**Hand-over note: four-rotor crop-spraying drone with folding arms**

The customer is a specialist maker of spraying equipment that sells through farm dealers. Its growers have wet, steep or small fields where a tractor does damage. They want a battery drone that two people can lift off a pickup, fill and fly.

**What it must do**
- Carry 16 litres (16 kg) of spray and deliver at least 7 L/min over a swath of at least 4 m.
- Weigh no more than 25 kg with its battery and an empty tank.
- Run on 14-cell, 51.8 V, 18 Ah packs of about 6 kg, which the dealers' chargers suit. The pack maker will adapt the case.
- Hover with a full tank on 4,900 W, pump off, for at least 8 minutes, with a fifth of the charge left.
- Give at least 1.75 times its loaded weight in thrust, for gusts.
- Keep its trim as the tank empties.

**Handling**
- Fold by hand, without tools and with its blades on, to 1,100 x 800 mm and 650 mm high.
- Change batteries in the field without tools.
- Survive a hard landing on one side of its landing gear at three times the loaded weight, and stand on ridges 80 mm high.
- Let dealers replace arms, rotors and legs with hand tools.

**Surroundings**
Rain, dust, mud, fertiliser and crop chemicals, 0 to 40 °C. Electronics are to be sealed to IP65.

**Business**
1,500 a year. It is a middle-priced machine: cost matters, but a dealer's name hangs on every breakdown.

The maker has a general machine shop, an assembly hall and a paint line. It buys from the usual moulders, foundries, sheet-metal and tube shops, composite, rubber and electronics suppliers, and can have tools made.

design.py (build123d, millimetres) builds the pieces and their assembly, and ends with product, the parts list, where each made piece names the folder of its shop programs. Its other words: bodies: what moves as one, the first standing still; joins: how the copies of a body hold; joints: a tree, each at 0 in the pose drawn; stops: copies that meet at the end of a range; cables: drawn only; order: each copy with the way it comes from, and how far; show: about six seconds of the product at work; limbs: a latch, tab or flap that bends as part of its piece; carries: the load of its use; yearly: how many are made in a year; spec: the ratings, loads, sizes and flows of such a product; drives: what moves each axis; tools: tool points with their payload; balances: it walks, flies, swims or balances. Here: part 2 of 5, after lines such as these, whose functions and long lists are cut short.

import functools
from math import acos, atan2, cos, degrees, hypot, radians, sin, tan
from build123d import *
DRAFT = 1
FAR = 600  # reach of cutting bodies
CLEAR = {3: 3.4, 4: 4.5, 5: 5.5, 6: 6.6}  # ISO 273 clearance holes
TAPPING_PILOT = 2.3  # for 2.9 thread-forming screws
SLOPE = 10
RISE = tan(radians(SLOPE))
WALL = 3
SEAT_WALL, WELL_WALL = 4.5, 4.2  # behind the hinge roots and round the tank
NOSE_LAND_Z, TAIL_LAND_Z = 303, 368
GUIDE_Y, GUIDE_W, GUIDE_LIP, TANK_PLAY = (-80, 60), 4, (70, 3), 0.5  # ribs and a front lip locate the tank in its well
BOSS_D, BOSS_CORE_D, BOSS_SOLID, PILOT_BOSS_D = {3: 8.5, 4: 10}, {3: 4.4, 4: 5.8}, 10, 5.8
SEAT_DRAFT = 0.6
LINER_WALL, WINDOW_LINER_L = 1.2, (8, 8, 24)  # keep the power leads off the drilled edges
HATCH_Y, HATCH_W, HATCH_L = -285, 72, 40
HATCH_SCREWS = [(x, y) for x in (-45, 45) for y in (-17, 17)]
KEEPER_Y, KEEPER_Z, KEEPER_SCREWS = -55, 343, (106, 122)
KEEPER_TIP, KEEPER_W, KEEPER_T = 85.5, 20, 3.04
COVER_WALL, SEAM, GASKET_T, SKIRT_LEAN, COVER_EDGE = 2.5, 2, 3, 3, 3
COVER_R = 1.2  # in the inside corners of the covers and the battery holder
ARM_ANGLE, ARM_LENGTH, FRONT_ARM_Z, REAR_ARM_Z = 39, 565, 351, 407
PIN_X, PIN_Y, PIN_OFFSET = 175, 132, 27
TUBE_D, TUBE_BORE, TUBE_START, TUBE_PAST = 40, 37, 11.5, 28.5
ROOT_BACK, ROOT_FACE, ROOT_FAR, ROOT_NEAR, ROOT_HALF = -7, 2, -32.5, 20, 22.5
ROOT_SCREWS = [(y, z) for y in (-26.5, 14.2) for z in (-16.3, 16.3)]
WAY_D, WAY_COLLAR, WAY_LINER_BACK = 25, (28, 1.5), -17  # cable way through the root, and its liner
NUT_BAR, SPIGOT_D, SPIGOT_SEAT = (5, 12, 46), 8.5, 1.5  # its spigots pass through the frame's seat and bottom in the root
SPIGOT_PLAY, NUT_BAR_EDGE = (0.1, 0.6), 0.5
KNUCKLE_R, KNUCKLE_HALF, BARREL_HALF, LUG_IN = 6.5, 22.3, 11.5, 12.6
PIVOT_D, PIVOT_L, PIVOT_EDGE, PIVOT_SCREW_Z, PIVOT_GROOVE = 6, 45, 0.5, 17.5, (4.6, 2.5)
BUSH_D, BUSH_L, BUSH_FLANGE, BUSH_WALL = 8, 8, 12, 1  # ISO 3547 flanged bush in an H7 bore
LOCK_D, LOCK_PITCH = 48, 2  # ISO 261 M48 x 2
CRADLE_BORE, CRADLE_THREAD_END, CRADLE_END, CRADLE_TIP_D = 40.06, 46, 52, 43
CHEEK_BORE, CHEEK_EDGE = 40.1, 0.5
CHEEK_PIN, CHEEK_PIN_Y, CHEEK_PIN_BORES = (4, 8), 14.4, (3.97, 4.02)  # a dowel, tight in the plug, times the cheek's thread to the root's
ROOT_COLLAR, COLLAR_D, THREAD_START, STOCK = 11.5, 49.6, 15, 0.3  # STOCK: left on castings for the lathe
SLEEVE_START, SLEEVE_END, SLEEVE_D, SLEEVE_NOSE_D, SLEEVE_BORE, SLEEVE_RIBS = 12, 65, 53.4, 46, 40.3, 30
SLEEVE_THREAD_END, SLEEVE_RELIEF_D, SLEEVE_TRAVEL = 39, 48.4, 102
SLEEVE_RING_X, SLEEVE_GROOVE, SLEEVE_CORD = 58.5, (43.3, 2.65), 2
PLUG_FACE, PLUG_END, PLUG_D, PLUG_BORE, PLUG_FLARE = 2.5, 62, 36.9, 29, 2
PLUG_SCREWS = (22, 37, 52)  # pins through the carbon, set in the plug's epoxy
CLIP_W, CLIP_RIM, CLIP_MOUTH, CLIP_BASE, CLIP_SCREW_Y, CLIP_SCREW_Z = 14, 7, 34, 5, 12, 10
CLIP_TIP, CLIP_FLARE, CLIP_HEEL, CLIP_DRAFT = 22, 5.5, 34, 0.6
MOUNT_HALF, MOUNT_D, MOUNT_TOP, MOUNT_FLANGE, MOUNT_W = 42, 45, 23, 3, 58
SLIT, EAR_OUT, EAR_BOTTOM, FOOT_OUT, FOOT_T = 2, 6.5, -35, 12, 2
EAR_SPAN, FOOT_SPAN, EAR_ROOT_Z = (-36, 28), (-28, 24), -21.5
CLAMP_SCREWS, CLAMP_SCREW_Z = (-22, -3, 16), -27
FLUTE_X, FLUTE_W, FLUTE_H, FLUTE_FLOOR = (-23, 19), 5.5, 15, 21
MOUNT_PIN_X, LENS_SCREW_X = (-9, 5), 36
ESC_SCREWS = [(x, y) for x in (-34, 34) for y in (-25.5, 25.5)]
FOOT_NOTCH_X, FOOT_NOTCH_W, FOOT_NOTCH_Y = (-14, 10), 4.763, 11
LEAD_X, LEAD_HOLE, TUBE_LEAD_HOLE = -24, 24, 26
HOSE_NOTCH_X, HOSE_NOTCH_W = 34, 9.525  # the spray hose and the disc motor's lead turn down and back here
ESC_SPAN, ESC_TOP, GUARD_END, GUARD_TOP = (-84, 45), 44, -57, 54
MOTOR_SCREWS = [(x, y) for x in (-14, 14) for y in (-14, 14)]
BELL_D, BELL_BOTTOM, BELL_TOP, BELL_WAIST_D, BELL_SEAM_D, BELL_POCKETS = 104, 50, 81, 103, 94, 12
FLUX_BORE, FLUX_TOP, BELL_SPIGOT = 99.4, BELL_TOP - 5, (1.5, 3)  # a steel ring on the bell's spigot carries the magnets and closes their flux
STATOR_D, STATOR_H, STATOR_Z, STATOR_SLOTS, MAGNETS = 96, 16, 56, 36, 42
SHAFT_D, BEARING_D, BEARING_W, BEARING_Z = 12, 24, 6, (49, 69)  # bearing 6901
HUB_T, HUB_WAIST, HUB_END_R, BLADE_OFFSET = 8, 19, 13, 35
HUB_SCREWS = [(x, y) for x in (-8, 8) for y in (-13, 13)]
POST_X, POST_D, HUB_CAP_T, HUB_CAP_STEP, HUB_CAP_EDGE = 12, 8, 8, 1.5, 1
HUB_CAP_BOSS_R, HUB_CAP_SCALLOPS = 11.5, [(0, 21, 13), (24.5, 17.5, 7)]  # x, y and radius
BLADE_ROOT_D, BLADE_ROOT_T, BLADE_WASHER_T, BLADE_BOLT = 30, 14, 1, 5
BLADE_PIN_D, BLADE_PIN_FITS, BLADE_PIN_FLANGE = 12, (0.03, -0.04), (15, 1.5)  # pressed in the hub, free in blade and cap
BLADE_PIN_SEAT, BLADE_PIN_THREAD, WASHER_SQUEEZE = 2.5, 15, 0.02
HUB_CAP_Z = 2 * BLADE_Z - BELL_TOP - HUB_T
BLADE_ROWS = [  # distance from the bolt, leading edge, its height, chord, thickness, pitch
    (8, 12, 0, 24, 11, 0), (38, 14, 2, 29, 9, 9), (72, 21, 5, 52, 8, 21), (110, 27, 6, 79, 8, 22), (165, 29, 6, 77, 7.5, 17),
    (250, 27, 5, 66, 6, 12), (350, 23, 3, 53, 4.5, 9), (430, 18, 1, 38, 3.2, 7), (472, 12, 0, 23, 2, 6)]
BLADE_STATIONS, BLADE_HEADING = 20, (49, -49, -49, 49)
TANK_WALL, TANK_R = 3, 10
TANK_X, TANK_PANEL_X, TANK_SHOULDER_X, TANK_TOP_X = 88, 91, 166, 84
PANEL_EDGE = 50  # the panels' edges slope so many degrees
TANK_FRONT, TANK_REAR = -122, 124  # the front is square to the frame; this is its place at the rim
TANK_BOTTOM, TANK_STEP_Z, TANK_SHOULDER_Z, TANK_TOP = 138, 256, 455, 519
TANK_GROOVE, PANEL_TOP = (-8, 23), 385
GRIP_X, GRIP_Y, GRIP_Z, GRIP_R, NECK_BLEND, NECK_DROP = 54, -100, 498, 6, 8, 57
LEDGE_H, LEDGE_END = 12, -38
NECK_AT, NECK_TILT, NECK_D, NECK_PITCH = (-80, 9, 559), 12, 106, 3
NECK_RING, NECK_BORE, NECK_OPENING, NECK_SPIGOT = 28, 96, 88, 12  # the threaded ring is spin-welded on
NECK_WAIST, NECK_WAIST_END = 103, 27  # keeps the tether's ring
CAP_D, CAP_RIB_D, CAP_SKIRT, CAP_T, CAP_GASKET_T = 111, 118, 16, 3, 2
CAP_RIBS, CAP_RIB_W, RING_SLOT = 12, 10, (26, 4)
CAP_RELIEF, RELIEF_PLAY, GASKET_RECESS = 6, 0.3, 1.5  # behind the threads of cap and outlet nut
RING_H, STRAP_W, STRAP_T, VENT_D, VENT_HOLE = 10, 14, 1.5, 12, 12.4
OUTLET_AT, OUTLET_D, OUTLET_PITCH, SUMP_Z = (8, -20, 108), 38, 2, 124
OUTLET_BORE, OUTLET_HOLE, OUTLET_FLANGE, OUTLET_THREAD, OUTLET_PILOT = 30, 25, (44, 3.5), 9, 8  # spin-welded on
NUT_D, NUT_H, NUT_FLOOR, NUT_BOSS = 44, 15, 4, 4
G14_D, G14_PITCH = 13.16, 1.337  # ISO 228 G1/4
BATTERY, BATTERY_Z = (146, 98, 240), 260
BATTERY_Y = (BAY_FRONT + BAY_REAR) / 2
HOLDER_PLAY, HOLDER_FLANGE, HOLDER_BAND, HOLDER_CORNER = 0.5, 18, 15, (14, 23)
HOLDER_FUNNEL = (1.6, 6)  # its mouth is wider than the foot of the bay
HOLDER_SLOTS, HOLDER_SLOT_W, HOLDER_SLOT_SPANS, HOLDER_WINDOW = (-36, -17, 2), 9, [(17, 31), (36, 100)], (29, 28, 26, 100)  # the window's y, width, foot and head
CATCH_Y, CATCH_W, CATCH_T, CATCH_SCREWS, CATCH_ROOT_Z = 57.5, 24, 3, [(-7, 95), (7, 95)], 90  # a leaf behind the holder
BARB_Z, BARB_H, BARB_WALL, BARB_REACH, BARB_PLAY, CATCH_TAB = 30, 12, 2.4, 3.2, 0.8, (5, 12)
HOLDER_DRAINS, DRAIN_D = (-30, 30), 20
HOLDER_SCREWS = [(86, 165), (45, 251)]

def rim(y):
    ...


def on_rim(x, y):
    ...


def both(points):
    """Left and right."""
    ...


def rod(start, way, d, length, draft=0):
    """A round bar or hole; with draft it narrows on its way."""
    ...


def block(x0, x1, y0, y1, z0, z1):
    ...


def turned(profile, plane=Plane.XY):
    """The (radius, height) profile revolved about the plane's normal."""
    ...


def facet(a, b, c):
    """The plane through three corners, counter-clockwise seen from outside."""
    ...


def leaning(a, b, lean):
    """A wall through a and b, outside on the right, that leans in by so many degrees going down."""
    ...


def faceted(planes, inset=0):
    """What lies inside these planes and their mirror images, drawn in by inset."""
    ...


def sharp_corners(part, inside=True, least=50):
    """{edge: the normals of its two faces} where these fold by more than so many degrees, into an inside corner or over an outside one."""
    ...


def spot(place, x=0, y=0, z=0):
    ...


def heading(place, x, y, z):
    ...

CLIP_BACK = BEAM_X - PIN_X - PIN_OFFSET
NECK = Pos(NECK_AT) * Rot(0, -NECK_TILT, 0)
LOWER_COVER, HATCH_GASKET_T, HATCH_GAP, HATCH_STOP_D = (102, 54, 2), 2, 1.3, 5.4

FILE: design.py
def make_lower_cover():
    with BuildPart() as cover:
        with BuildSketch():
            RectangleRounded(*LOWER_COVER[:2], 8)
        extrude(amount=LOWER_COVER[2])
        with Locations(*[(x, y, LOWER_COVER[2]) for x, y in HATCH_SCREWS]):
            Cylinder(HATCH_STOP_D / 2, HATCH_GAP, align=(Align.CENTER, Align.CENTER, Align.MIN))
            Hole(CLEAR[3] / 2)
    return cover.part


def make_hatch_gasket():
    with BuildPart() as gasket:
        with BuildSketch():
            RectangleRounded(*LOWER_COVER[:2], 8)
            RectangleRounded(HATCH_W, HATCH_L, 6, mode=Mode.SUBTRACT)
            with Locations(*HATCH_SCREWS):
                Circle(HATCH_STOP_D / 2 + 0.1, mode=Mode.SUBTRACT)
        extrude(amount=HATCH_GASKET_T)
    return gasket.part


def holder_windows():
    """The slots and the window in the battery holder's left wall."""
    middle, wide, foot, head = HOLDER_WINDOW
    with BuildPart() as slots:
        with BuildSketch(Plane.YZ.offset(BATTERY[0] / 2 - 1)):
            for low, high in HOLDER_SLOT_SPANS:
                with Locations(*[(y, (low + high) / 2) for y in HOLDER_SLOTS]):
                    RectangleRounded(HOLDER_SLOT_W, high - low, 3)
            with Locations((middle, (foot + head) / 2)):
                RectangleRounded(wide, head - foot, 3)
        extrude(amount=8, taper=-DRAFT)
    return slots.part


HOLDER = (BATTERY[0] + 2 * HOLDER_PLAY, BATTERY[1] + 2 * HOLDER_PLAY, TAIL_LAND_Z - BATTERY_Z)


def holder_room():
    with BuildPart() as room:
        with BuildSketch():
            RectangleRounded(*HOLDER[:2], 6 - COVER_WALL)
        extrude(amount=HOLDER[2], taper=-DRAFT / 2)
        wider, deep = HOLDER_FUNNEL
        gain = (HOLDER[2] - deep) * tan(radians(DRAFT / 2))
        with BuildSketch(Plane.XY.offset(HOLDER[2] - deep)):
            RectangleRounded(HOLDER[0] + 2 * gain - 0.1, HOLDER[1] + 2 * gain - 0.1, 6 - COVER_WALL + gain)
        extrude(amount=deep, taper=-degrees(atan2(wider + 0.1, deep)))
    return room.part


HOLDER_HOLES = [(x, y - BATTERY_Y) for x, y in both(HOLDER_SCREWS)]


def make_battery_holder():
    (width, length, high), screws = HOLDER, HOLDER_HOLES
    with BuildPart() as holder:
        with BuildSketch(Plane.XY.offset(-WALL)):
            RectangleRounded(width + 2 * COVER_WALL, length + 2 * COVER_WALL, 6)
        extrude(amount=high + WALL, taper=-DRAFT / 2)
        with BuildSketch(Plane.XY.offset(-WALL)):  # the band round the foot
            RectangleRounded(width + 2 * COVER_WALL + 2, length + 2 * COVER_WALL + 2, 7)
        extrude(amount=HOLDER_BAND + WALL, taper=-DRAFT)
        with BuildSketch(Plane.XY.offset(HOLDER_BAND)):  # it steps up at the corners
            RectangleRounded(width + 2 * COVER_WALL + 2, length + 2 * COVER_WALL + 2, 7)
            Rectangle(width - 2 * HOLDER_CORNER[0], FAR, mode=Mode.SUBTRACT)
            Rectangle(FAR, length - HOLDER_CORNER[0], mode=Mode.SUBTRACT)
        extrude(amount=HOLDER_CORNER[1] - HOLDER_BAND)
        add([rod((x, CATCH_Y, z), (0, -1, 0), PILOT_BOSS_D + 1, CATCH_Y - length / 2, -DRAFT) for x, z in CATCH_SCREWS])
        with BuildSketch(Plane.XY.offset(high)):
            RectangleRounded(width + 10, length + 10, 8)
            with Locations((0, screws[0][1])):
                RectangleRounded(width + 2 * HOLDER_FLANGE + 4, 44, 5)
            with Locations((0, length / 2)):
                RectangleRounded(2 * screws[2][0] + 24, 2 * (screws[2][1] + 7) - length, 5)
        extrude(amount=-WALL)
        add([holder_room(), holder_windows(), holder_windows().mirror(Plane.YZ)], mode=Mode.SUBTRACT)
        fillet([edge for edge in sharp_corners(holder.part) if round(edge.center().Z, 1) in (0, high - WALL)], COVER_R)
        add([rod((x, CATCH_Y, z), (0, -1, 0), TAPPING_PILOT, CATCH_Y - length / 2) for x, z in CATCH_SCREWS], mode=Mode.SUBTRACT)
        with BuildSketch(Plane.XZ.offset(-length / 2)):  # for the catch's barb
            with Locations((0, BARB_Z + BARB_H / 2)):
                RectangleRounded(CATCH_W + 2, BARB_H + 5, 1.5)
        extrude(amount=-5, taper=-DRAFT, mode=Mode.SUBTRACT)
        with Locations(*[(x, y, high) for x, y in screws]):
            Hole(CLEAR[4] / 2, WALL)
        with Locations(*[(x, 0) for x in HOLDER_DRAINS]):
            Hole(DRAIN_D / 2, WALL + 1)
    return holder.part


CATCH_TOP, CATCH_KNEE, BARB_TIP = CATCH_SCREWS[0][1] + 6, BARB_Z - 3, BATTERY[1] / 2 - BARB_REACH
CATCH_FACE = [(CATCH_Y, CATCH_TOP), (CATCH_Y, CATCH_KNEE), (CATCH_Y + CATCH_TAB[0], CATCH_KNEE - CATCH_TAB[1])]  # (y, z), toward the holder


def make_battery_catch():
    """In the holder's coordinates. The pack's foot rides over the barb, which springs into its recess; a finger draws the tab back"""
    with BuildPart() as catch:
        with BuildSketch(Plane.YZ):
            Polygon(*CATCH_FACE, *[(y + CATCH_T, z) for y, z in CATCH_FACE[::-1]], align=None)
        extrude(amount=CATCH_W / 2, both=True)
        with BuildSketch(Plane.XZ.offset(-CATCH_Y)):
            with Locations((0, BARB_Z + BARB_H / 2)):
                Rectangle(CATCH_W - 1, BARB_H)
        extrude(amount=CATCH_Y - BARB_TIP, taper=0.6 * DRAFT)
        ramp = facet((0, BARB_TIP, BARB_Z + 2), (1, BARB_TIP, BARB_Z + 2), (0, BARB_TIP + 5, BARB_Z + BARB_H))
        add(block(-CATCH_W, CATCH_W, 0, CATCH_Y - 1, BARB_Z, CATCH_TOP).split(ramp, keep=Keep.TOP), mode=Mode.SUBTRACT)
        with BuildSketch(Plane.XZ.offset(-CATCH_Y - CATCH_T)):  # two pockets hollow the barb
            with Locations((0, BARB_Z + BARB_H / 2)):
                with GridLocations(CATCH_W / 2 - 2, 1, 2, 1):
                    RectangleRounded(CATCH_W / 2 - 4.5, BARB_H - 2 * BARB_WALL, 1)
        pockets = extrude(amount=CATCH_Y + CATCH_T - BARB_TIP - BARB_WALL, taper=DRAFT, mode=Mode.PRIVATE)
        add([pocket.split(ramp.offset(-BARB_WALL), keep=Keep.BOTTOM) for pocket in pockets.solids()], mode=Mode.SUBTRACT)
        add([rod((x, CATCH_Y, z), (0, 1, 0), CLEAR[3], CATCH_T) for x, z in CATCH_SCREWS], mode=Mode.SUBTRACT)
    return catch.part


def clip_holes():
    return [rod((CLIP_BACK, y, CLIP_SCREW_Z), (1, 0, 0), CLEAR[3], CLIP_BASE) for y in (-CLIP_SCREW_Y, CLIP_SCREW_Y)]


def make_arm_clip():
    """Origin on the folded tube's axis; the mouth looks along +X."""
    inner, outer, half = TUBE_D / 2, TUBE_D / 2 + CLIP_RIM, CLIP_MOUTH / 2
    throat, lip = (inner ** 2 - half ** 2) ** 0.5, half + CLIP_FLARE
    with BuildPart() as clip:
        with BuildSketch(Plane.XZ):
            Circle(outer)
            Polygon((CLIP_BACK, -8), (-10, -22), (-10, 22), (CLIP_BACK, CLIP_HEEL), align=None)
            Polygon((throat, 3.5 - outer), (CLIP_TIP - 1.5, -lip - 3), (CLIP_TIP, -lip), (CLIP_TIP, lip), (CLIP_TIP - 1.5, lip + 3), (throat, outer - 3.5), align=None)
            Circle(inner, mode=Mode.SUBTRACT)
            Polygon((throat, -half), (CLIP_TIP, -lip), (outer + 1, -lip), (outer + 1, lip), (CLIP_TIP, lip), (throat, half), align=None, mode=Mode.SUBTRACT)
        extrude(amount=CLIP_W / 2, both=True)
        with BuildSketch(Plane.XZ):
            Polygon((CLIP_BACK - 1, 2), (CLIP_BACK + CLIP_BASE, 2), (CLIP_BACK + CLIP_BASE, CLIP_HEEL - 4), (CLIP_BACK - 1, CLIP_HEEL), align=None)
        extrude(amount=CLIP_SCREW_Y + 4.5, both=True, taper=CLIP_DRAFT)
        split(bisect_by=Plane.YZ.offset(CLIP_BACK))
        for side in (1, -1):  # pockets that leave a web, ribs and two skins
            with BuildSketch(Plane.XZ.offset(side * 1)):
                Polygon((CLIP_BACK + CLIP_BASE, -8), (-17, -15), (-17, 22.5), (CLIP_BACK + CLIP_BASE, 28), align=None)
                Circle(outer - 2.2)
                Circle(inner + 2.2, mode=Mode.SUBTRACT)
                with Locations((outer + throat, 0)):
                    Rectangle(2 * outer, 3 * outer, mode=Mode.SUBTRACT)
                with PolarLocations(outer, 3, 115, 195):
                    Rectangle(outer, 1.6, mode=Mode.SUBTRACT)
            extrude(amount=side * CLIP_W / 2, mode=Mode.SUBTRACT)
        add(clip_holes(), mode=Mode.SUBTRACT)
    return clip.part


# ---------------------------------------------------------------- tank

def tank_cores():
    """The tank's convex bodies, TANK_R under their faces."""
    front = leaning(on_rim(-FAR, TANK_FRONT), on_rim(FAR, TANK_FRONT), SLOPE)
    rear = Plane((0, TANK_REAR, 0), z_dir=(0, 1, 0))

    def slant(a, b):
        return facet((0, *a), (1, *a), (0, *b))

    shoulder = [front, rear, Plane(on_rim(0, 0), z_dir=(0, RISE, -1)), Plane((TANK_SHOULDER_X, 0, 0), z_dir=(1, 0, 0)), Plane.XY.offset(TANK_TOP),
                facet((TANK_SHOULDER_X, 0, TANK_SHOULDER_Z), (TANK_SHOULDER_X, 1, TANK_SHOULDER_Z), (TANK_TOP_X, 0, TANK_TOP)),
                slant((-139, 494), (GRIP_Y, TANK_TOP)), slant((83, TANK_TOP), (TANK_REAR, 498)),
                leaning((122, -133, TANK_SHOULDER_Z), (TANK_SHOULDER_X, -90, TANK_SHOULDER_Z), 3), leaning((TANK_SHOULDER_X, 80, TANK_SHOULDER_Z),
                        (128, TANK_REAR, TANK_SHOULDER_Z), 0),
                facet((TANK_SHOULDER_X, -90, TANK_SHOULDER_Z), (TANK_TOP_X, GRIP_Y, TANK_TOP), (122, -133, TANK_SHOULDER_Z))]
    top = Plane.XY.offset(TANK_SHOULDER_Z + 10)
    belly = [front, rear, top, Plane((TANK_X, 0, 0), z_dir=(1, 0, 0)), slant((TANK_REAR, 169), (54, TANK_BOTTOM)), Plane((0, 0, SUMP_Z), z_dir=(0, 0, -1)),
             facet((TANK_X, 0, TANK_BOTTOM), (34, 0, SUMP_Z), (TANK_X, 1, TANK_BOTTOM)), slant((-45, SUMP_Z), (-78, TANK_BOTTOM + 1))]
    return [faceted(shoulder, TANK_R), faceted(belly, TANK_R)]


def tank_panels():
    """The raised fields on the tank's sides that guide it in the frame."""
    def front(z): return TANK_FRONT + (rim(TANK_FRONT) - z) * RISE + TANK_R + 1
    with BuildPart() as panels:
        with BuildSketch(Plane.YZ.offset(TANK_X)):
            Polygon((front(TANK_STEP_Z), TANK_STEP_Z), (TANK_GROOVE[0], TANK_STEP_Z), (TANK_GROOVE[0], PANEL_TOP), (front(PANEL_TOP), PANEL_TOP), align=None)
            Polygon((TANK_GROOVE[1], TANK_STEP_Z), (65, TANK_STEP_Z), (TANK_REAR - TANK_R - 1, 366), (TANK_REAR - TANK_R - 1, PANEL_TOP), (TANK_GROOVE[1], PANEL_TOP),
                    align=None)
        extrude(amount=TANK_PANEL_X - TANK_X, taper=PANEL_EDGE)
    return [*panels.part.solids(), *panels.part.mirror(Plane.YZ).solids()]


def keeper_grooves(grow=0):
    floor, root = KEEPER_Z - KEEPER_T - TANK_PLAY - grow, KEEPER_TIP - TANK_PLAY - grow
    with BuildPart() as grooves:
        with BuildSketch(Plane.XZ.offset(-LEDGE_END - grow)):
            with Locations((root, floor)):
                RectangleRounded(30, LEDGE_H + 2 * grow, 0.4 + grow, align=Align.MIN)
        extrude(amount=FAR / 5, taper=-0.6 * DRAFT)
        if grow:
            fillet(faces().sort_by(Axis.Y)[-1].edges(), grow)
    return [grooves.part, grooves.part.mirror(Plane.YZ)]


def grip_recess():
    return faceted([Plane((0, 0, GRIP_Z), z_dir=(0, 0.05, -1)), Plane((0, GRIP_Y, TANK_TOP), z_dir=(0, 1, -0.5)), Plane((GRIP_X, GRIP_Y, TANK_TOP), z_dir=(1, 0.3, -0.3)),
                    Plane.XY.offset(TANK_TOP + 30), Plane.XZ.offset(FAR / 3)])


@functools.cache
def plain_tank():
    shoulder, belly = (offset(core, TANK_R, kind=Kind.ARC, mode=Mode.PRIVATE) for core in tank_cores())
    grip = grip_recess()
    with BuildPart() as body:
        add([shoulder, belly])
        add(grip.fillet(GRIP_R, grip.edges()), mode=Mode.SUBTRACT)
        add(tank_panels())
    return body.part


def at_neck_foot(edge, radius):
    points = [spot(NECK.inverse(), *edge.position_at(t)) for t in (0, 0.5, 1)]
    return edge.geom_type != GeomType.LINE and all(abs(hypot(p.X, p.Y) - radius) < 0.01 and p.Z < -NECK_RING - TANK_WALL - 1 for p in points)


@functools.cache
def tank_body(wall=0):
    """The tank's outside, or with wall the room in it."""
    with BuildPart() as body:
        add(offset(plain_tank(), -wall, kind=Kind.ARC, mode=Mode.PRIVATE) if wall else plain_tank())
        add(rod(spot(NECK, z=-NECK_RING - wall), heading(NECK, 0, 0, -1), NECK_D - 2 * wall, NECK_DROP - wall))
        fillet(edges().filter_by(lambda edge: at_neck_foot(edge, NECK_D / 2 - wall)), NECK_BLEND + wall)
        add(keeper_grooves(wall), mode=Mode.SUBTRACT)
    return body.part


@functools.cache
def make_tank():
    with BuildPart() as tank:
        add(tank_body())
        add(tank_body(TANK_WALL), mode=Mode.SUBTRACT)
        add(rod(spot(NECK), heading(NECK, 0, 0, -1), NECK_OPENING, NECK_RING + TANK_WALL + 1), mode=Mode.SUBTRACT)
        add(rod(OUTLET_AT, (0, 0, 1), OUTLET_HOLE, 25), mode=Mode.SUBTRACT)
    return tank.part


def make_filler_neck(stock=0):
    outer, bore, spigot = NECK_D / 2, NECK_BORE / 2, NECK_OPENING / 2 - 0.1
    waist = [(outer, -CAP_SKIRT), (NECK_WAIST / 2, -CAP_SKIRT), (NECK_WAIST / 2, -NECK_WAIST_END), (outer, -NECK_WAIST_END)]
    with BuildPart() as neck:
        add(turned([(bore, 0), (outer + stock, 0), *waist * (not stock), (outer + 2 * stock, -NECK_RING), (spigot, -NECK_RING),
                    (spigot - 0.15, -NECK_RING - NECK_SPIGOT), (spigot - 3.2, -NECK_RING - NECK_SPIGOT), (spigot - 3, 3 - NECK_RING), (bore - 0.4, 4 - NECK_RING)]))
    return neck.part


def make_outlet_boss(stock=0):
    top, flange = SUMP_Z - OUTLET_AT[2], OUTLET_FLANGE[0] / 2
    under, pilot, bore = top - OUTLET_FLANGE[1], OUTLET_HOLE / 2 - 0.1, OUTLET_HOLE / 2 - 2.4
    with BuildPart() as boss:
        add(turned([(OUTLET_BORE / 2, 0), (OUTLET_D / 2 + stock, 0), (OUTLET_D / 2 + 2 * stock, under), (flange - 0.1, under), (flange, top),
                    (pilot, top), (pilot - 0.1, top + OUTLET_PILOT), (bore + 0.1, top + OUTLET_PILOT), (bore, top), (bore + 0.05, under), (OUTLET_BORE / 2 - 0.3, under)]))
        with BuildSketch(Plane.XY.offset(top + TANK_WALL)):  # the sump drains through these notches
            with PolarLocations(pilot, 3):
                Rectangle(8, 5)
        extrude(amount=OUTLET_PILOT, taper=-2 * DRAFT, mode=Mode.SUBTRACT)
    return boss.part


CAP_TOP = CAP_GASKET_T + CAP_T


def thread_core(d, pitch):
    return round(d - 1.083 * pitch, 1)


def threaded_bore(d, pitch, floor, mouth, relief, moulded):
    """(radius, height) from the floor to the mouth: gasket recess, relief and thread, or the drafted core that they are cut from."""
    core = thread_core(d, pitch) / 2
    ledge, step = (floor + high * (1 if mouth > floor else -1) for high in (GASKET_RECESS, relief))
    cut = [(core, floor), (core, ledge), (d / 2 + RELIEF_PLAY, ledge), (d / 2 + RELIEF_PLAY, step), (d / 2, step), (d / 2, mouth)]
    return [(core - 0.5, floor), (core - 0.25, mouth)] if moulded else cut

def make_tank_cap(moulded=False):
    with BuildPart() as cap:
        add(turned([(VENT_HOLE / 2, CAP_GASKET_T), *threaded_bore(NECK_D, NECK_PITCH, CAP_GASKET_T, -CAP_SKIRT, CAP_RELIEF, moulded), (CAP_D / 2, -CAP_SKIRT),
                    (CAP_D / 2 - 0.4, CAP_TOP - 1.5), (CAP_D / 2 - 2, CAP_TOP),
                    (46, CAP_TOP), (45, CAP_TOP + 1), (30, CAP_TOP + 1), (29, CAP_TOP), (VENT_HOLE / 2, CAP_TOP)]))
        with BuildSketch(Plane.XY.offset(-CAP_SKIRT)):  # grip ribs
            with PolarLocations(CAP_D / 2, CAP_RIBS):
                Rectangle(CAP_RIB_D - CAP_D - 4, CAP_RIB_W)
        extrude(amount=CAP_SKIRT + CAP_TOP - 3, taper=DRAFT)
        with BuildSketch(Plane.XY.offset(CAP_TOP - 1)):  # four wings on top, rising outward
            with PolarLocations(43, 4, 45):
                SlotOverall(22, 4.5)
        extrude(amount=8, taper=6)
        add(turned([(31, CAP_TOP + 1.1), (47, CAP_TOP + 7), (31, CAP_TOP + 7)]), mode=Mode.SUBTRACT)
    return cap.part


def make_cap_gasket():  # closed-cell EPDM, squeezed by a third
    with BuildPart() as gasket:
        with BuildSketch():
            Circle(thread_core(NECK_D, NECK_PITCH) / 2 + 0.15)
            Circle(NECK_D / 2 - 7, mode=Mode.SUBTRACT)
        extrude(amount=CAP_GASKET_T + 1)
    return gasket.part


RING_TOP, RING_D, RING_BORE = -CAP_SKIRT - 0.5, NECK_D + 5, NECK_D - 1.6
STRAP_Z = CAP_TOP + 1


def ring_slot():
    with BuildPart() as slot:
        with BuildSketch(Plane((0, 6 - RING_D / 2, RING_TOP - RING_H / 2), x_dir=(1, 0, 0), z_dir=(0, -1, 0))):
            SlotOverall(*RING_SLOT)
        extrude(amount=10, taper=-DRAFT)
    return slot.part


def make_tether():
    """A ring round the neck and a strap that loops up to the cap's middle."""
    bottom = RING_TOP - RING_H
    radius, centre = (STRAP_Z + STRAP_T - bottom) / 2, (-RING_D / 2 + 1, (STRAP_Z + STRAP_T + bottom) / 2)
    with BuildPart() as tether:
        with BuildSketch(Plane.XZ):
            with Locations(centre):
                Circle(radius)
                Circle(radius - STRAP_T, mode=Mode.SUBTRACT)
                Rectangle(radius, 2 * radius, align=(Align.MIN, Align.CENTER), mode=Mode.SUBTRACT)
            Polygon((centre[0], STRAP_Z), (0, STRAP_Z), (0, STRAP_Z + STRAP_T), (centre[0], STRAP_Z + STRAP_T), align=None)
        extrude(amount=STRAP_W / 2, both=True)
        add(rod((0, 0, STRAP_Z), (0, 0, 1), 24, STRAP_T))
        add(rod((0, 0, STRAP_Z), (0, 0, 1), VENT_HOLE, STRAP_T), mode=Mode.SUBTRACT)
        add(turned([(RING_BORE / 2 + 0.1, bottom), (RING_D / 2, bottom), (RING_D / 2, RING_TOP), (RING_BORE / 2, RING_TOP)]))
        add(ring_slot(), mode=Mode.SUBTRACT)
    return tether.part


def make_vent():
    with BuildPart() as vent:
        add(turned([(3, -6), (VENT_D / 2, -6), (VENT_D / 2, STRAP_Z + STRAP_T), (8.5, STRAP_Z + STRAP_T), (8, STRAP_Z + 4.5), (3, STRAP_Z + 4.5)]))
    return vent.part


def make_vent_nut():
    with BuildPart() as nut:
        with BuildSketch():
            RegularPolygon(8.5, 6, major_radius=False)
            Circle(VENT_D / 2, mode=Mode.SUBTRACT)
        extrude(amount=-5)
    return nut.part


SEAL_T = 2
NUT_BOTTOM = -SEAL_T - NUT_FLOOR
NUT_PORT, NUT_RELIEF = NUT_BOTTOM - NUT_BOSS, 4.5
STRAINER_D, STRAINER_FLANGE, STRAINER_SEAT = 17, 32, 0.5  # its flange lies under the seal's inner edge


def make_outlet_nut(moulded=False):
    port, seat = (5.4, 5.5) if moulded else (G14_D / 2, G14_D / 2), -SEAL_T - STRAINER_SEAT
    with BuildPart() as nut:
        add(turned([(port[0], NUT_PORT), (10, NUT_PORT), (10.2, NUT_BOTTOM), (NUT_D / 2 - 1.3, NUT_BOTTOM), (NUT_D / 2 - 0.3, NUT_BOTTOM + 1),
                    (NUT_D / 2, NUT_BOTTOM + NUT_H),
                    *threaded_bore(OUTLET_D, OUTLET_PITCH, -SEAL_T, NUT_BOTTOM + NUT_H, NUT_RELIEF, moulded)[::-1], (STRAINER_FLANGE / 2 + 0.15,
                            -SEAL_T), (STRAINER_FLANGE / 2 + 0.15, seat), (port[1], seat)]))
        with BuildSketch(Plane.XY.offset(NUT_BOTTOM + NUT_H)):
            with PolarLocations(NUT_D / 2, 12):
                Rectangle(3.6, 3)
        extrude(amount=1 - NUT_H, taper=DRAFT)
    return nut.part


def make_outlet_seal():
    with BuildPart() as seal:
        with BuildSketch():
            Circle(thread_core(OUTLET_D, OUTLET_PITCH) / 2 - 0.1)
            Circle(OUTLET_BORE / 2, mode=Mode.SUBTRACT)
        extrude(amount=SEAL_T + 0.4)
    return seal.part


def make_strainer():  # a mesh thimble in the nut's floor
    outer, seat = STRAINER_D / 2, -SEAL_T - STRAINER_SEAT
    with BuildPart() as strainer:
        add(turned([(outer - 0.8, seat), (STRAINER_FLANGE / 2, seat), (STRAINER_FLANGE / 2, -SEAL_T), (outer, -SEAL_T), (outer, 44), (0, 44), (0, 43.2),
                    (outer - 0.8, 43.2)]))
        with BuildSketch(Plane.XZ):
            with Locations((0, 20)):
                with GridLocations(4, 1, 3, 1):
                    Rectangle(1, 40)
        extrude(amount=12, both=True, mode=Mode.SUBTRACT)
    return strainer.part


# ---------------------------------------------------------------- arm hinge

def countersink(at, way, d):
    """A through hole for an ISO 10642 head, entering at the point."""
    return turned([(0, 0), (1.12 * d, 0), (CLEAR[d] / 2, 1.12 * d - CLEAR[d] / 2), (CLEAR[d] / 2, 12), (0, 12)], Plane(at, z_dir=way))


def knuckle(bar, half):
    """The hinge's eye and the bar that carries it, solid over its height and drafted both ways from the pin."""
    with BuildPart() as eye:
        with BuildSketch():
            with Locations((0, PIN_OFFSET)):
                Circle(KNUCKLE_R)
            Polygon(*bar, align=None)
        extrude(amount=half, both=True)
        for x, z in ((1, 1), (1, -1), (-1, 1), (-1, -1)):
            split(bisect_by=Plane((0, 0, z * half), z_dir=(x * tan(radians(DRAFT)), 0, z)), keep=Keep.BOTTOM)
    return eye.part


def root_knuckle():
    return knuckle([(-KNUCKLE_R, ROOT_NEAR - 1), (ROOT_FACE - 0.2, ROOT_NEAR - 1), (ROOT_FACE - 0.2, PIN_OFFSET), (-KNUCKLE_R, PIN_OFFSET)], KNUCKLE_HALF)


def plug_knuckle():
    low, neck, foot = PIN_OFFSET - KNUCKLE_R, TUBE_START - 0.5, PLUG_BORE / 2 + 0.5
    return knuckle([(PLUG_FACE, foot), (neck, foot), (neck, PIN_OFFSET - 1), (3.5, PIN_OFFSET + 5), (0, low), (PLUG_FACE, low)], BARREL_HALF + 2 * STOCK)


ROOT_GAPS, PLUG_GAPS = [(-LUG_IN, LUG_IN)], [(BARREL_HALF, KNUCKLE_HALF), (-KNUCKLE_HALF, -BARREL_HALF)]  # milled across the knuckles


def knuckle_gaps(spans):
    return [block(-12, 12, ROOT_NEAR, 40, *span) for span in spans]


def cast_gap(z0, z1):
    """The gap between the root's lugs as the die leaves it, narrowest at the parting."""
    middle, half = (z0 + z1) / 2, (z1 - z0) / 2 - 2 * STOCK
    with BuildPart() as gap:
        with BuildSketch(Plane.XZ.offset(-ROOT_NEAR)):
            Polygon(*[(x, middle + way * (half + abs(x) * tan(radians(1.5 * DRAFT)))) for way in (-1, 1) for x in (12 * way, 0, -12 * way)], align=None)
        extrude(amount=-20)
        with BuildSketch():
            Polygon((-12, ROOT_NEAR + 0.1), (-12, 0), (12, 0), (12, ROOT_NEAR + 0.1), (0, ROOT_NEAR + 0.6), align=None)
        extrude(amount=ROOT_HALF, both=True, mode=Mode.SUBTRACT)
    return gap.part


def root_plate():
    with BuildPart() as plate:
        with BuildSketch(Plane.YZ.offset(ROOT_BACK)):
            with Locations(((ROOT_FAR + ROOT_NEAR) / 2, 0)):
                Rectangle(ROOT_NEAR - ROOT_FAR, 2 * ROOT_HALF)
            fillet(vertices().group_by(Axis.X)[0], 4)
        extrude(amount=ROOT_FACE - ROOT_BACK, taper=DRAFT)
    return plate.part


def root_pocket():
    """Hollows the back of the plate behind the cradle."""
    return turned([(16, ROOT_BACK), (23, ROOT_BACK), (22.6, ROOT_BACK + 4), (16.4, ROOT_BACK + 4)], Plane.YZ).split(Plane((ROOT_BACK, 2, 0), z_dir=(0.1, 1, 0)),
            keep=Keep.BOTTOM)


def root_seats():
    """Recesses in the plate's back for the liner's collar and the nut bars' spigots: one locates the root, a slot clocks it and two are clear"""
    pilot, clocking, *others = ROOT_SCREWS
    close, wide = (SPIGOT_D + play for play in SPIGOT_PLAY)
    with BuildPart() as slot:
        with BuildSketch(Plane.YZ.offset(ROOT_BACK)):
            with Locations(clocking):
                SlotOverall(wide + 0.4, close, rotation=90)
        extrude(amount=SPIGOT_SEAT, taper=DRAFT)
    seats = [(*pilot, close, SPIGOT_SEAT), *((*at, wide, SPIGOT_SEAT) for at in others), (0, 0, WAY_COLLAR[0] + 0.2, WAY_COLLAR[1])]
    return [slot.part, *(rod((ROOT_BACK, y, z), (1, 0, 0), d, deep, DRAFT) for y, z, d, deep in seats)]


def cradle(stock=0):
    """The threaded half shell that the tube lies in, on the side away from the pin."""
    bore, collar, outside = CRADLE_BORE / 2, COLLAR_D / 2, LOCK_D / 2
    shell = turned([(bore - 3 * stock, ROOT_BACK), (collar + 0.1, ROOT_BACK), (collar - 0.1, ROOT_COLLAR), *[(outside, ROOT_COLLAR)] * (not stock),
                    (outside + stock, CRADLE_THREAD_END),
                    (CRADLE_TIP_D / 2 + stock, CRADLE_END), (bore - stock, CRADLE_END)], Plane.YZ)
    return shell.split(Plane((ROOT_FACE, 0, 0), z_dir=(tan(radians(DRAFT)), 1, 0)), keep=Keep.BOTTOM)


def root_way():
    return rod((ROOT_BACK, 0, 0), (1, 0, 0), WAY_D, ROOT_FACE - ROOT_BACK, -2 * DRAFT)


def root_casting():
    with BuildPart() as casting:
        add([root_plate(), cradle(STOCK), root_knuckle()])
        add([root_way(), root_pocket(), *root_seats(), cast_gap(-LUG_IN, LUG_IN)], mode=Mode.SUBTRACT)
    return casting.part


def make_hinge_root():
    with BuildPart() as root:
        add([root_plate(), cradle(), root_knuckle()])
        add([*knuckle_gaps(ROOT_GAPS), root_way(), root_pocket(), *root_seats()], mode=Mode.SUBTRACT)
        add(rod((0, PIN_OFFSET, -ROOT_HALF), (0, 0, 1), PIVOT_D + 0.02, 2 * ROOT_HALF), mode=Mode.SUBTRACT)
        add([rod((0, PIN_OFFSET, z), (0, 1, 0), 3, KNUCKLE_R + 1) for z in (-PIVOT_SCREW_Z, PIVOT_SCREW_Z)], mode=Mode.SUBTRACT)
        add([countersink((ROOT_FACE, y, z), (-1, 0, 0), 5) for y, z in ROOT_SCREWS], mode=Mode.SUBTRACT)
    return root.part


NUT_BAR_HOLES = sorted({z for y, z in ROOT_SCREWS})


def nut_bar_face():
    """It lies on the drafted inside of the frame's seat."""
    return Plane(Rot(0, 90 + SEAT_DRAFT, 0))


def make_nut_bar(tapped=True):  # the root screws clamp the root on its spigots, metal to metal; its waist clears the cable way
    thick, wide, long = NUT_BAR
    with BuildPart() as bar:
        with BuildSketch(Plane.YZ.offset(-thick)):
            RectangleRounded(wide, long, 5)
            with GridLocations(2 * ROOT_SCREWS[2][0], 1, 2, 1):
                Circle(WAY_D / 2 + 0.1, mode=Mode.SUBTRACT)
        extrude(amount=thick + 1, taper=DRAFT)
        split(bisect_by=nut_bar_face(), keep=Keep.BOTTOM)
        chamfer(faces().sort_by(Axis.X)[-1].edges(), NUT_BAR_EDGE)
        add([rod((-1, 0, z), (1, 0, 0), SPIGOT_D + 0.1, 1 + SEAT_WALL + SPIGOT_SEAT, 0.55 * DRAFT) for z in NUT_BAR_HOLES])
        if tapped:
            add([rod((-thick, 0, z), (1, 0, 0), 5, thick + SEAT_WALL + SPIGOT_SEAT) for z in NUT_BAR_HOLES], mode=Mode.SUBTRACT)
    return bar.part


def make_way_liner():  # keeps the leads off the edges of root, frame and nut bar
    outer, bore, collar, front = WAY_D / 2, WAY_D / 2 - LINER_WALL, WAY_COLLAR[0] / 2, ROOT_BACK + WAY_COLLAR[1]
    with BuildPart() as liner:
        add(turned([(bore + 0.1, WAY_LINER_BACK), (outer - 0.1, WAY_LINER_BACK), (outer, ROOT_BACK), (collar, ROOT_BACK), (collar, front), (outer, front),
                    (outer - 0.1, ROOT_FACE + 0.3), (bore + 0.7, ROOT_FACE + 0.3), (bore + 0.1, ROOT_FACE - 1), (bore, ROOT_BACK)]))
    return liner.part


def make_pivot_pin():  # hardened and ground
    with BuildPart() as pin:
        Cylinder(PIVOT_D / 2, PIVOT_L)
        chamfer(edges().filter_by(GeomType.CIRCLE), PIVOT_EDGE)
        add([Pos(0, 0, z - PIVOT_GROOVE[1] / 2) * ring(PIVOT_GROOVE[0], PIVOT_D + 1, PIVOT_GROOVE[1]) for z in (-PIVOT_SCREW_Z, PIVOT_SCREW_Z)], mode=Mode.SUBTRACT)
    return pin.part


def plug_flare():
    """Rounds the mouth over which the leads slide as the arm folds"""
    throat = PLUG_BORE / 2 - 1
    with BuildPart() as flare:
        with BuildSketch(Plane.XY):
            with Locations((PLUG_FACE, 0)):
                Rectangle(PLUG_FLARE, throat + PLUG_FLARE, align=Align.MIN)
            with Locations((PLUG_FACE + PLUG_FLARE, throat + PLUG_FLARE + 0.1)):
                Circle(PLUG_FLARE + 0.01, mode=Mode.SUBTRACT)
        revolve(axis=Axis.X)
    return flare.part


def plug_casting(stock=STOCK):
    outside = PLUG_D / 2 + stock
    with BuildPart() as casting:
        add(turned([(PLUG_BORE / 2 - 1, PLUG_FACE), (TUBE_D / 2 - 0.1, PLUG_FACE), (TUBE_D / 2 - 0.25, TUBE_START + stock), (outside + 3 * stock, TUBE_START + stock),
                    (outside, PLUG_END - 1), (outside - 0.6, PLUG_END), (PLUG_BORE / 2, PLUG_END)], Plane.YZ))
        add(plug_knuckle())
        add(plug_flare(), mode=Mode.SUBTRACT)
        split(bisect_by=Plane((PLUG_FACE, 0.3 - TUBE_D / 2, 0), z_dir=(-tan(radians(DRAFT)), 1, 0)))  # a flat for the gate
    return casting.part


def make_arm_plug():
    with BuildPart() as plug:
        add(plug_casting(0))
        add(knuckle_gaps(PLUG_GAPS), mode=Mode.SUBTRACT)
        add(rod((0, PIN_OFFSET, -ROOT_HALF), (0, 0, 1), BUSH_D, 2 * ROOT_HALF), mode=Mode.SUBTRACT)
        add([rod((x, 0, 0), (0, -1, 0), 4, TUBE_D) for x in PLUG_SCREWS], mode=Mode.SUBTRACT)
        add(rod((PLUG_SCREWS[1], 0, 0), (0, 1, 0), CHEEK_PIN_BORES[0], TUBE_D), mode=Mode.SUBTRACT)
    return plug.part


def make_arm_cheek():
    """The other half of the lock's thread, on the tube's pin side; both halves are cut on one helix, and a dowel in the plug locates this one for bonding."""
    with BuildPart() as cheek:
        add(turned([(CHEEK_BORE / 2, TUBE_START), (LOCK_D / 2, TUBE_START), (LOCK_D / 2, CRADLE_THREAD_END), (CRADLE_TIP_D / 2, CRADLE_END),
                    (CHEEK_BORE / 2, CRADLE_END)], Plane.YZ))
        split(bisect_by=Plane((0, CHEEK_EDGE, 0), z_dir=(0, 1, 0)))
        add(rod((PLUG_SCREWS[1], 0, 0), (0, 1, 0), CHEEK_PIN_BORES[1], TUBE_D), mode=Mode.SUBTRACT)
    return cheek.part


def sleeve_skin():
    with BuildPart() as skin:
        add(turned([(0, SLEEVE_START), (SLEEVE_D / 2, SLEEVE_START), (SLEEVE_D / 2 - 0.6, SLEEVE_END - 9), (SLEEVE_NOSE_D / 2 + 1, SLEEVE_END - 1),
                    (SLEEVE_NOSE_D / 2, SLEEVE_END), (0, SLEEVE_END)]))
        with BuildSketch(Plane.XY.offset(SLEEVE_START)):  # grip ribs
            with PolarLocations(SLEEVE_D / 2 - 0.6, SLEEVE_RIBS):
                Rectangle(2.6, 2.8)
        extrude(amount=35, taper=0.6)
    return skin.part


SLEEVE_MOUTH = [(SLEEVE_RELIEF_D / 2, SLEEVE_START), (SLEEVE_RELIEF_D / 2, THREAD_START)]
SLEEVE_INSIDE = [(LOCK_D / 2, THREAD_START), (LOCK_D / 2, SLEEVE_THREAD_END), (SLEEVE_RELIEF_D / 2, SLEEVE_THREAD_END), (SLEEVE_RELIEF_D / 2, CRADLE_THREAD_END - 0.48),
                 (SLEEVE_BORE / 2, CRADLE_END + (CRADLE_TIP_D - SLEEVE_BORE) * (CRADLE_END - CRADLE_THREAD_END) / (LOCK_D - CRADLE_TIP_D)), (SLEEVE_BORE / 2, SLEEVE_END)]


def make_lock_sleeve():
    with BuildPart() as sleeve:
        add(sleeve_skin())
        add(turned([(0, SLEEVE_START), *SLEEVE_MOUTH, *SLEEVE_INSIDE, (0, SLEEVE_END)]), mode=Mode.SUBTRACT)
        with Locations((0, 0, SLEEVE_RING_X)):
            Cylinder(SLEEVE_GROOVE[0] / 2, SLEEVE_GROOVE[1], mode=Mode.SUBTRACT)
    return sleeve.part


def make_sleeve_ring():
    with BuildPart() as ring:
        Torus((TUBE_D + SLEEVE_CORD) / 2, SLEEVE_CORD / 2)
    return ring.part


def make_arm_tube():
    with BuildPart() as tube:
        with BuildSketch(Plane.YZ.offset(TUBE_START)):
            Circle(TUBE_D / 2)
            Circle(TUBE_BORE / 2, mode=Mode.SUBTRACT)
        extrude(amount=ARM_LENGTH + TUBE_PAST - TUBE_START)
        add([rod((x, TUBE_D, 0), (0, -1, 0), 4.1, 2 * TUBE_D) for x in PLUG_SCREWS], mode=Mode.SUBTRACT)
        add(rod((ARM_LENGTH + LEAD_X, 0, 0), (0, 0, 1), TUBE_LEAD_HOLE, TUBE_D), mode=Mode.SUBTRACT)
        add([rod((ARM_LENGTH + x, -TUBE_D, 0), (0, 1, 0), 3.1, 2 * TUBE_D) for x in MOUNT_PIN_X], mode=Mode.SUBTRACT)
    return tube.part


def make_pivot_bush():
    bore, outer, flange, end = PIVOT_D / 2 + 0.015, BUSH_D / 2, BUSH_FLANGE / 2, BUSH_WALL - BUSH_L
    with BuildPart() as bush:
        add(turned([(bore, end), (outer - 0.2, end), (outer, end + 0.6), (outer, 0), (flange, 0), (flange, BUSH_WALL), (bore + 0.5, BUSH_WALL), (bore, BUSH_WALL - 0.5)]))
    return bush.part


# ---------------------------------------------------------------- propulsion unit

def split_ring(extra, slit):
    """The section of a slit clamp on the arm tube, with its ears and the outline that it carries."""
    with BuildSketch() as section:
        Circle(MOUNT_D / 2)
        Polygon((-EAR_OUT, 0), (-EAR_OUT, EAR_BOTTOM + FOOT_T), (EAR_OUT, EAR_BOTTOM + FOOT_T), (EAR_OUT, 0), align=None)
        for outline in extra:
            Polygon(*outline, align=None)
        Circle(TUBE_D / 2, mode=Mode.SUBTRACT)
        if slit:
            Rectangle(SLIT, -EAR_BOTTOM + 1, align=(Align.CENTER, Align.MAX), mode=Mode.SUBTRACT)
    return section.sketch


def mount_section(slit=True):
    top, under = MOUNT_TOP, MOUNT_TOP - MOUNT_FLANGE
    return split_ring([[(-17, 12), (17, 12), (17, under), (MOUNT_W / 2, under), (MOUNT_W / 2, top), (-MOUNT_W / 2, top), (-MOUNT_W / 2, under), (-17, under)],
                       [(-FOOT_OUT, EAR_BOTTOM), (FOOT_OUT, EAR_BOTTOM), (FOOT_OUT, EAR_BOTTOM + FOOT_T), (-FOOT_OUT, EAR_BOTTOM + FOOT_T)]], slit)


def ear_holes(xs):
    """A clearance hole in the -Y ear and an M4 thread in the other."""
    return [hole for x in xs for hole in (rod((x, 0, CLAMP_SCREW_Z), (0, -1, 0), CLEAR[4], EAR_OUT), rod((x, 0, CLAMP_SCREW_Z), (0, 1, 0), 4, EAR_OUT))]


def make_motor_mount():
    with BuildPart() as mount:
        with BuildSketch(Plane.YZ):
            add(mount_section())
        extrude(amount=MOUNT_HALF, both=True)
        for (x0, x1), z in ((EAR_SPAN, EAR_ROOT_Z), (FOOT_SPAN, EAR_BOTTOM + FOOT_T + 2)):
            add([block(-50, x0, -20, 20, -40, z), block(x1, 50, -20, 20, -40, z)], mode=Mode.SUBTRACT)
        for side in (1, -1):
            with BuildSketch(Plane.XZ.offset(side * FLUTE_FLOOR)):
                with Locations(*[(x, 0) for x in FLUTE_X]):
                    SlotOverall(FLUTE_H, FLUTE_W, rotation=90)
            extrude(amount=side * 5, mode=Mode.SUBTRACT)
        with BuildSketch():
            with Locations((MOUNT_HALF, 0)):
                SlotCenterToCenter(2 * (MOUNT_HALF - HOSE_NOTCH_X), HOSE_NOTCH_W)
        extrude(amount=EAR_BOTTOM, mode=Mode.SUBTRACT)
        with BuildSketch(Plane.XY.offset(EAR_BOTTOM)):
            with Locations(*[(x, side * FOOT_OUT) for x in FOOT_NOTCH_X for side in (1, -1)]):
                SlotCenterToCenter(2 * (FOOT_OUT - FOOT_NOTCH_Y), FOOT_NOTCH_W, rotation=90)
        extrude(amount=FOOT_T, mode=Mode.SUBTRACT)
        add(ear_holes(CLAMP_SCREWS), mode=Mode.SUBTRACT)
        add([rod((x, -MOUNT_D, 0), (0, 1, 0), d, 2 * MOUNT_D) for x, d in (*((x, 3) for x in MOUNT_PIN_X), (LENS_SCREW_X, CLEAR[3]))], mode=Mode.SUBTRACT)
        add([rod((x, y, MOUNT_TOP), (0, 0, -1), CLEAR[3], MOUNT_FLANGE) for x, y in ESC_SCREWS], mode=Mode.SUBTRACT)
        add(rod((LEAD_X, 0, 0), (0, 0, 1), LEAD_HOLE, MOUNT_TOP), mode=Mode.SUBTRACT)
    return mount.part


def make_speed_controller():
    with BuildPart() as case:
        with BuildSketch(Plane.XY.offset(MOUNT_TOP)):
            with Locations((sum(ESC_SPAN) / 2, 0)):
                Rectangle(ESC_SPAN[1] - ESC_SPAN[0], MOUNT_W)
            chamfer(vertices(), 4)
        extrude(amount=ESC_TOP - MOUNT_TOP)
        with BuildSketch(Plane.XZ):  # guard over the phase wires
            Polygon((ESC_SPAN[0], ESC_TOP), (GUARD_END, ESC_TOP), (GUARD_END, GUARD_TOP - 5), (GUARD_END - 12, GUARD_TOP), (ESC_SPAN[0], GUARD_TOP), align=None)
        extrude(amount=MOUNT_W / 2 - 4, both=True)
        with BuildSketch(Plane.YZ.offset(ESC_SPAN[0] + 8)):  # cooling grooves
            with Locations((0, MOUNT_TOP + 12)):
                with GridLocations(MOUNT_W, 3.2, 2, 5):
                    Rectangle(2.4, 1.4)
        extrude(amount=ESC_SPAN[1] - ESC_SPAN[0], mode=Mode.SUBTRACT)
        add([rod((x, y, MOUNT_TOP), (0, 0, 1), 3, 9) for x, y in ESC_SCREWS], mode=Mode.SUBTRACT)
        with Locations(*[Pos(x, y, MOUNT_TOP) * Rot(180, 0, 0) for x, y in MOTOR_SCREWS]):
            CounterBoreHole(CLEAR[4] / 2, 4, 5, ESC_TOP - MOUNT_TOP)
    return case.part


def make_motor_base():
    seat, low, high = BEARING_D / 2, BEARING_Z[0] + BEARING_W, BEARING_Z[1]
    with BuildPart() as base:
        add(turned([(seat + 0.5, ESC_TOP), (30, ESC_TOP), (34, ESC_TOP + 2), (BELL_D / 2 - 2, ESC_TOP + 3), (BELL_D / 2 - 2, BELL_BOTTOM - 0.6), (26, BELL_BOTTOM - 0.6),
                    (25, STATOR_Z), (22, STATOR_Z),
                    (22, STATOR_Z + STATOR_H), (15, STATOR_Z + STATOR_H), (15, high + BEARING_W), (seat, high + BEARING_W), (seat, high), (seat - 1.5,
                            high), (seat - 1.5, low), (seat, low), (seat, BEARING_Z[0]), (seat + 0.5, BEARING_Z[0])]))
        with BuildSketch(Plane.XY.offset(ESC_TOP)):  # cooling slots
            with PolarLocations(41, 18):
                SlotOverall(13, 8)
        extrude(amount=7, mode=Mode.SUBTRACT)
        add([rod((x, y, ESC_TOP), (0, 0, 1), 4, 11) for x, y in MOTOR_SCREWS], mode=Mode.SUBTRACT)
    return base.part


def make_motor_stator():
    with BuildPart() as stack:
        with BuildSketch(Plane.XY.offset(STATOR_Z)):
            Circle(STATOR_D / 2)
            Circle(22, mode=Mode.SUBTRACT)
            with PolarLocations(STATOR_D / 2 - 6, STATOR_SLOTS):
                Rectangle(14, 4, mode=Mode.SUBTRACT)
        extrude(amount=STATOR_H)
    return stack.part


def make_motor_winding():
    with BuildPart() as coils:
        for z, way in ((STATOR_Z, -1), (STATOR_Z + STATOR_H, 1)):
            add(turned([(35, z), (46.5, z), (45, z + way * 3.5), (36.5, z + way * 3.5)]))
        with BuildSketch(Plane.XY.offset(STATOR_Z)):
            with PolarLocations(STATOR_D / 2 - 7.25, STATOR_SLOTS):
                Rectangle(10.5, 3.6)
        extrude(amount=STATOR_H)
    return coils.part


def make_motor_bell():
    outer, seat, top = BELL_D / 2, FLUX_BORE / 2, BEARING_Z[1] + BEARING_W
    inner, foot = seat - BELL_SPIGOT[0], FLUX_TOP - BELL_SPIGOT[1]
    with BuildPart() as bell:
        add(turned([(0, ESC_TOP + 2), (SHAFT_D / 2, ESC_TOP + 2), (SHAFT_D / 2, BEARING_Z[0] - 1.1), (5.75, BEARING_Z[0] - 1.1), (5.75, BEARING_Z[0]),
                    (SHAFT_D / 2, BEARING_Z[0]), (SHAFT_D / 2, top), (7.5, top),
                    (7.5, top + 0.5), (20, top + 0.5), (24, BELL_TOP - 2), (inner, BELL_TOP - 3), (inner, foot), (seat, foot), (seat, FLUX_TOP),
                    (BELL_WAIST_D / 2, FLUX_TOP), (outer, FLUX_TOP + 0.5), (outer, BELL_TOP - 1.5), (outer - 2, BELL_TOP), (4, BELL_TOP), (4, BELL_TOP + 2),
                    (0, BELL_TOP + 2)]))
        add([rod((x, y, BELL_TOP), (0, 0, -1), 4, 5.5) for x, y in HUB_SCREWS], mode=Mode.SUBTRACT)
        add(Pos(0, 0, BELL_TOP - 0.6) * ring(BELL_SEAM_D - 1.6, BELL_SEAM_D, 1), mode=Mode.SUBTRACT)
        with Locations((0, 0, BELL_TOP)):  # balancing pockets in the rim
            with PolarLocations(BELL_SEAM_D / 2 + 1.5, BELL_POCKETS):
                Hole(0.9, 1)
    return bell.part


def make_flux_ring():
    outer, waist, bore = BELL_D / 2, BELL_WAIST_D / 2, FLUX_BORE / 2
    with BuildPart() as ring:
        add(turned([(bore, BELL_BOTTOM), (outer, BELL_BOTTOM), (outer, BELL_BOTTOM + 2), (waist, BELL_BOTTOM + 2.5), (waist, FLUX_TOP), (bore, FLUX_TOP)]))
    return ring.part


def make_magnet_ring():
    with BuildPart() as ring:
        with BuildSketch(Plane.XY.offset(STATOR_Z)):
            Circle(FLUX_BORE / 2)
            Circle(STATOR_D / 2 + 0.4, mode=Mode.SUBTRACT)
            with PolarLocations(STATOR_D / 2 + 0.4, MAGNETS):
                Rectangle(2, 1.2, mode=Mode.SUBTRACT)
        extrude(amount=STATOR_H)
    return ring.part


def ring(inner, outer, high):
    with BuildPart() as part:
        with BuildSketch():
            Circle(outer / 2)
            Circle(inner / 2, mode=Mode.SUBTRACT)
        extrude(amount=high)
    return part.part


def make_bearing_inner():
    return ring(SHAFT_D, 15.8, BEARING_W)


def make_bearing_outer():
    return ring(15.9, BEARING_D, BEARING_W)


def make_circlip():  # DIN 471 12 x 1
    with BuildPart() as clip:
        add(ring(11.5, 15.4, 1))
        add(block(4, 9, -1, 1, 0, 1), mode=Mode.SUBTRACT)
    return clip.part


def hub_outline():
    with BuildSketch() as outline:
        Circle(HUB_WAIST + 1)
        SlotOverall(2 * (BLADE_OFFSET + HUB_END_R), 2 * HUB_END_R)
        fillet(vertices().filter_by(lambda v: 10 < abs(v.X) < 20), 7)
    return outline.sketch


FLANGE_SEAT = (BLADE_PIN_FLANGE[0] + 0.4, BLADE_PIN_FLANGE[1] + 0.2)


def make_rotor_hub():
    with BuildPart() as hub:
        with BuildSketch():
            add(hub_outline())
        extrude(amount=HUB_T)
        with Locations((0, 0, HUB_T)):
            with Locations(*HUB_SCREWS):
                Hole(CLEAR[4] / 2)
            with GridLocations(2 * POST_X, 1, 2, 1):
                Hole(2)
            Hole(4.05)
        with Locations(*[Pos(x, 0, 0) * Rot(180, 0, 0) for x in (BLADE_OFFSET, -BLADE_OFFSET)]):
            CounterBoreHole(BLADE_PIN_D / 2, FLANGE_SEAT[0] / 2, FLANGE_SEAT[1])
    return hub.part


def hub_cap_outline():
    with BuildSketch() as outline:
        SlotOverall(2 * (BLADE_OFFSET + HUB_END_R), 2 * HUB_END_R)
        for x, y, radius in HUB_CAP_SCALLOPS:
            with GridLocations(2 * x or 1, 2 * y, 2 if x else 1, 2):
                Circle(radius, mode=Mode.SUBTRACT)
        fillet(vertices().filter_by(lambda v: abs(v.X) < BLADE_OFFSET - 1), 2)
    return outline.sketch


HUB_BRIDGE_T = HUB_CAP_T - HUB_CAP_STEP


def make_hub_cap():
    with BuildPart() as cap:
        with BuildSketch():
            add(hub_cap_outline())
        extrude(amount=HUB_BRIDGE_T)
        with BuildSketch(Plane.XY.offset(HUB_BRIDGE_T)):
            with GridLocations(2 * BLADE_OFFSET, 1, 2, 1):
                Circle(HUB_CAP_BOSS_R)
        extrude(amount=HUB_CAP_STEP)
        chamfer(edges().group_by(Axis.Z)[-1], HUB_CAP_EDGE)
        add([countersink((side * x, 0, z), (0, 0, -1), d) for x, z, d in ((BLADE_OFFSET, HUB_CAP_T, BLADE_BOLT), (POST_X, HUB_BRIDGE_T, 4)) for side in (1, -1)],
            mode=Mode.SUBTRACT)
        add([rod((x, 0, 0), (0, 0, 1), BLADE_PIN_D, BLADE_PIN_SEAT) for x in (BLADE_OFFSET, -BLADE_OFFSET)], mode=Mode.SUBTRACT)
    return cap.part


BLADE_PIN_TOP = HUB_CAP_Z - BELL_TOP + BLADE_PIN_SEAT


def blade_pin_outline():
    """(radius, height) from the tip down; z = 0 is the hub's underside."""
    seat, journal = ((BLADE_PIN_D + fit) / 2 for fit in BLADE_PIN_FITS)
    flange, shoulder = BLADE_PIN_FLANGE[0] / 2, FLANGE_SEAT[1]
    return [(journal - 0.5, BLADE_PIN_TOP), (journal, BLADE_PIN_TOP - 0.5), (journal, HUB_T), (seat, HUB_T - 0.5), (seat, shoulder), (flange, shoulder),
            (flange, shoulder - BLADE_PIN_FLANGE[1])]


def make_blade_pin():
    outline = blade_pin_outline()
    with BuildPart() as pin:
        add(turned([(0, BLADE_PIN_TOP), *outline, (0, outline[-1][1])]))
        with Locations((0, 0, BLADE_PIN_TOP)):
            Hole(BLADE_BOLT / 2, BLADE_PIN_THREAD)
    return pin.part


def make_hub_post():
    return ring(4.3, POST_D, HUB_CAP_Z - BELL_TOP - HUB_T)


def make_blade_washer():
    return ring(BLADE_PIN_D + 0.2, 24, BLADE_WASHER_T + WASHER_SQUEEZE)


def blade(hand):
    """Along +X from its bolt; hand 1 runs counter-clockwise seen from above."""
    rows = []
    for x, lead, high, chord, thick, pitch in BLADE_ROWS:
        back, up = Vector(0, -hand * cos(radians(pitch)), -sin(radians(pitch))), Vector(0, -hand * sin(radians(pitch)), cos(radians(pitch)))
        camber = 0.04 * chord * min(pitch / 6, 1)
        outline = [(1, 0.06), (0.7, 0.33), (0.35, 0.5), (0.1, 0.36), (0, 0), (0.1, -0.36), (0.35, -0.5), (0.7, -0.33), (1, -0.06)]
        rows.append([Vector(x, hand * lead, high) + back * (u * chord) + up * (v * thick + 4 * camber * u * (1 - u)) for u, v in outline])
    rails = [Edge.make_spline(list(rail), parameters=[row[0] for row in BLADE_ROWS]) for rail in zip(*rows)]
    stations = [[rail.position_at(k / BLADE_STATIONS) for rail in rails] for k in range(BLADE_STATIONS + 1)]
    sections = [Wire([Edge.make_spline(points, parameters=list(range(len(points)))), Edge.make_line(points[-1], points[0])]) for points in stations]
    with BuildPart() as part:
        add(Solid.make_loft(sections))
        Cylinder(BLADE_ROOT_D / 2, BLADE_ROOT_T)
        with BuildSketch():  # the root runs out into the upper face
            with Locations((17, 0)):
                Ellipse(28, 11)
        extrude(amount=BLADE_ROOT_T / 2)
        Hole(BLADE_PIN_D / 2 + 0.02)
    return part.part


def make_ccw_blade():
    return blade(1)


def make_cw_blade():
    return blade(-1)
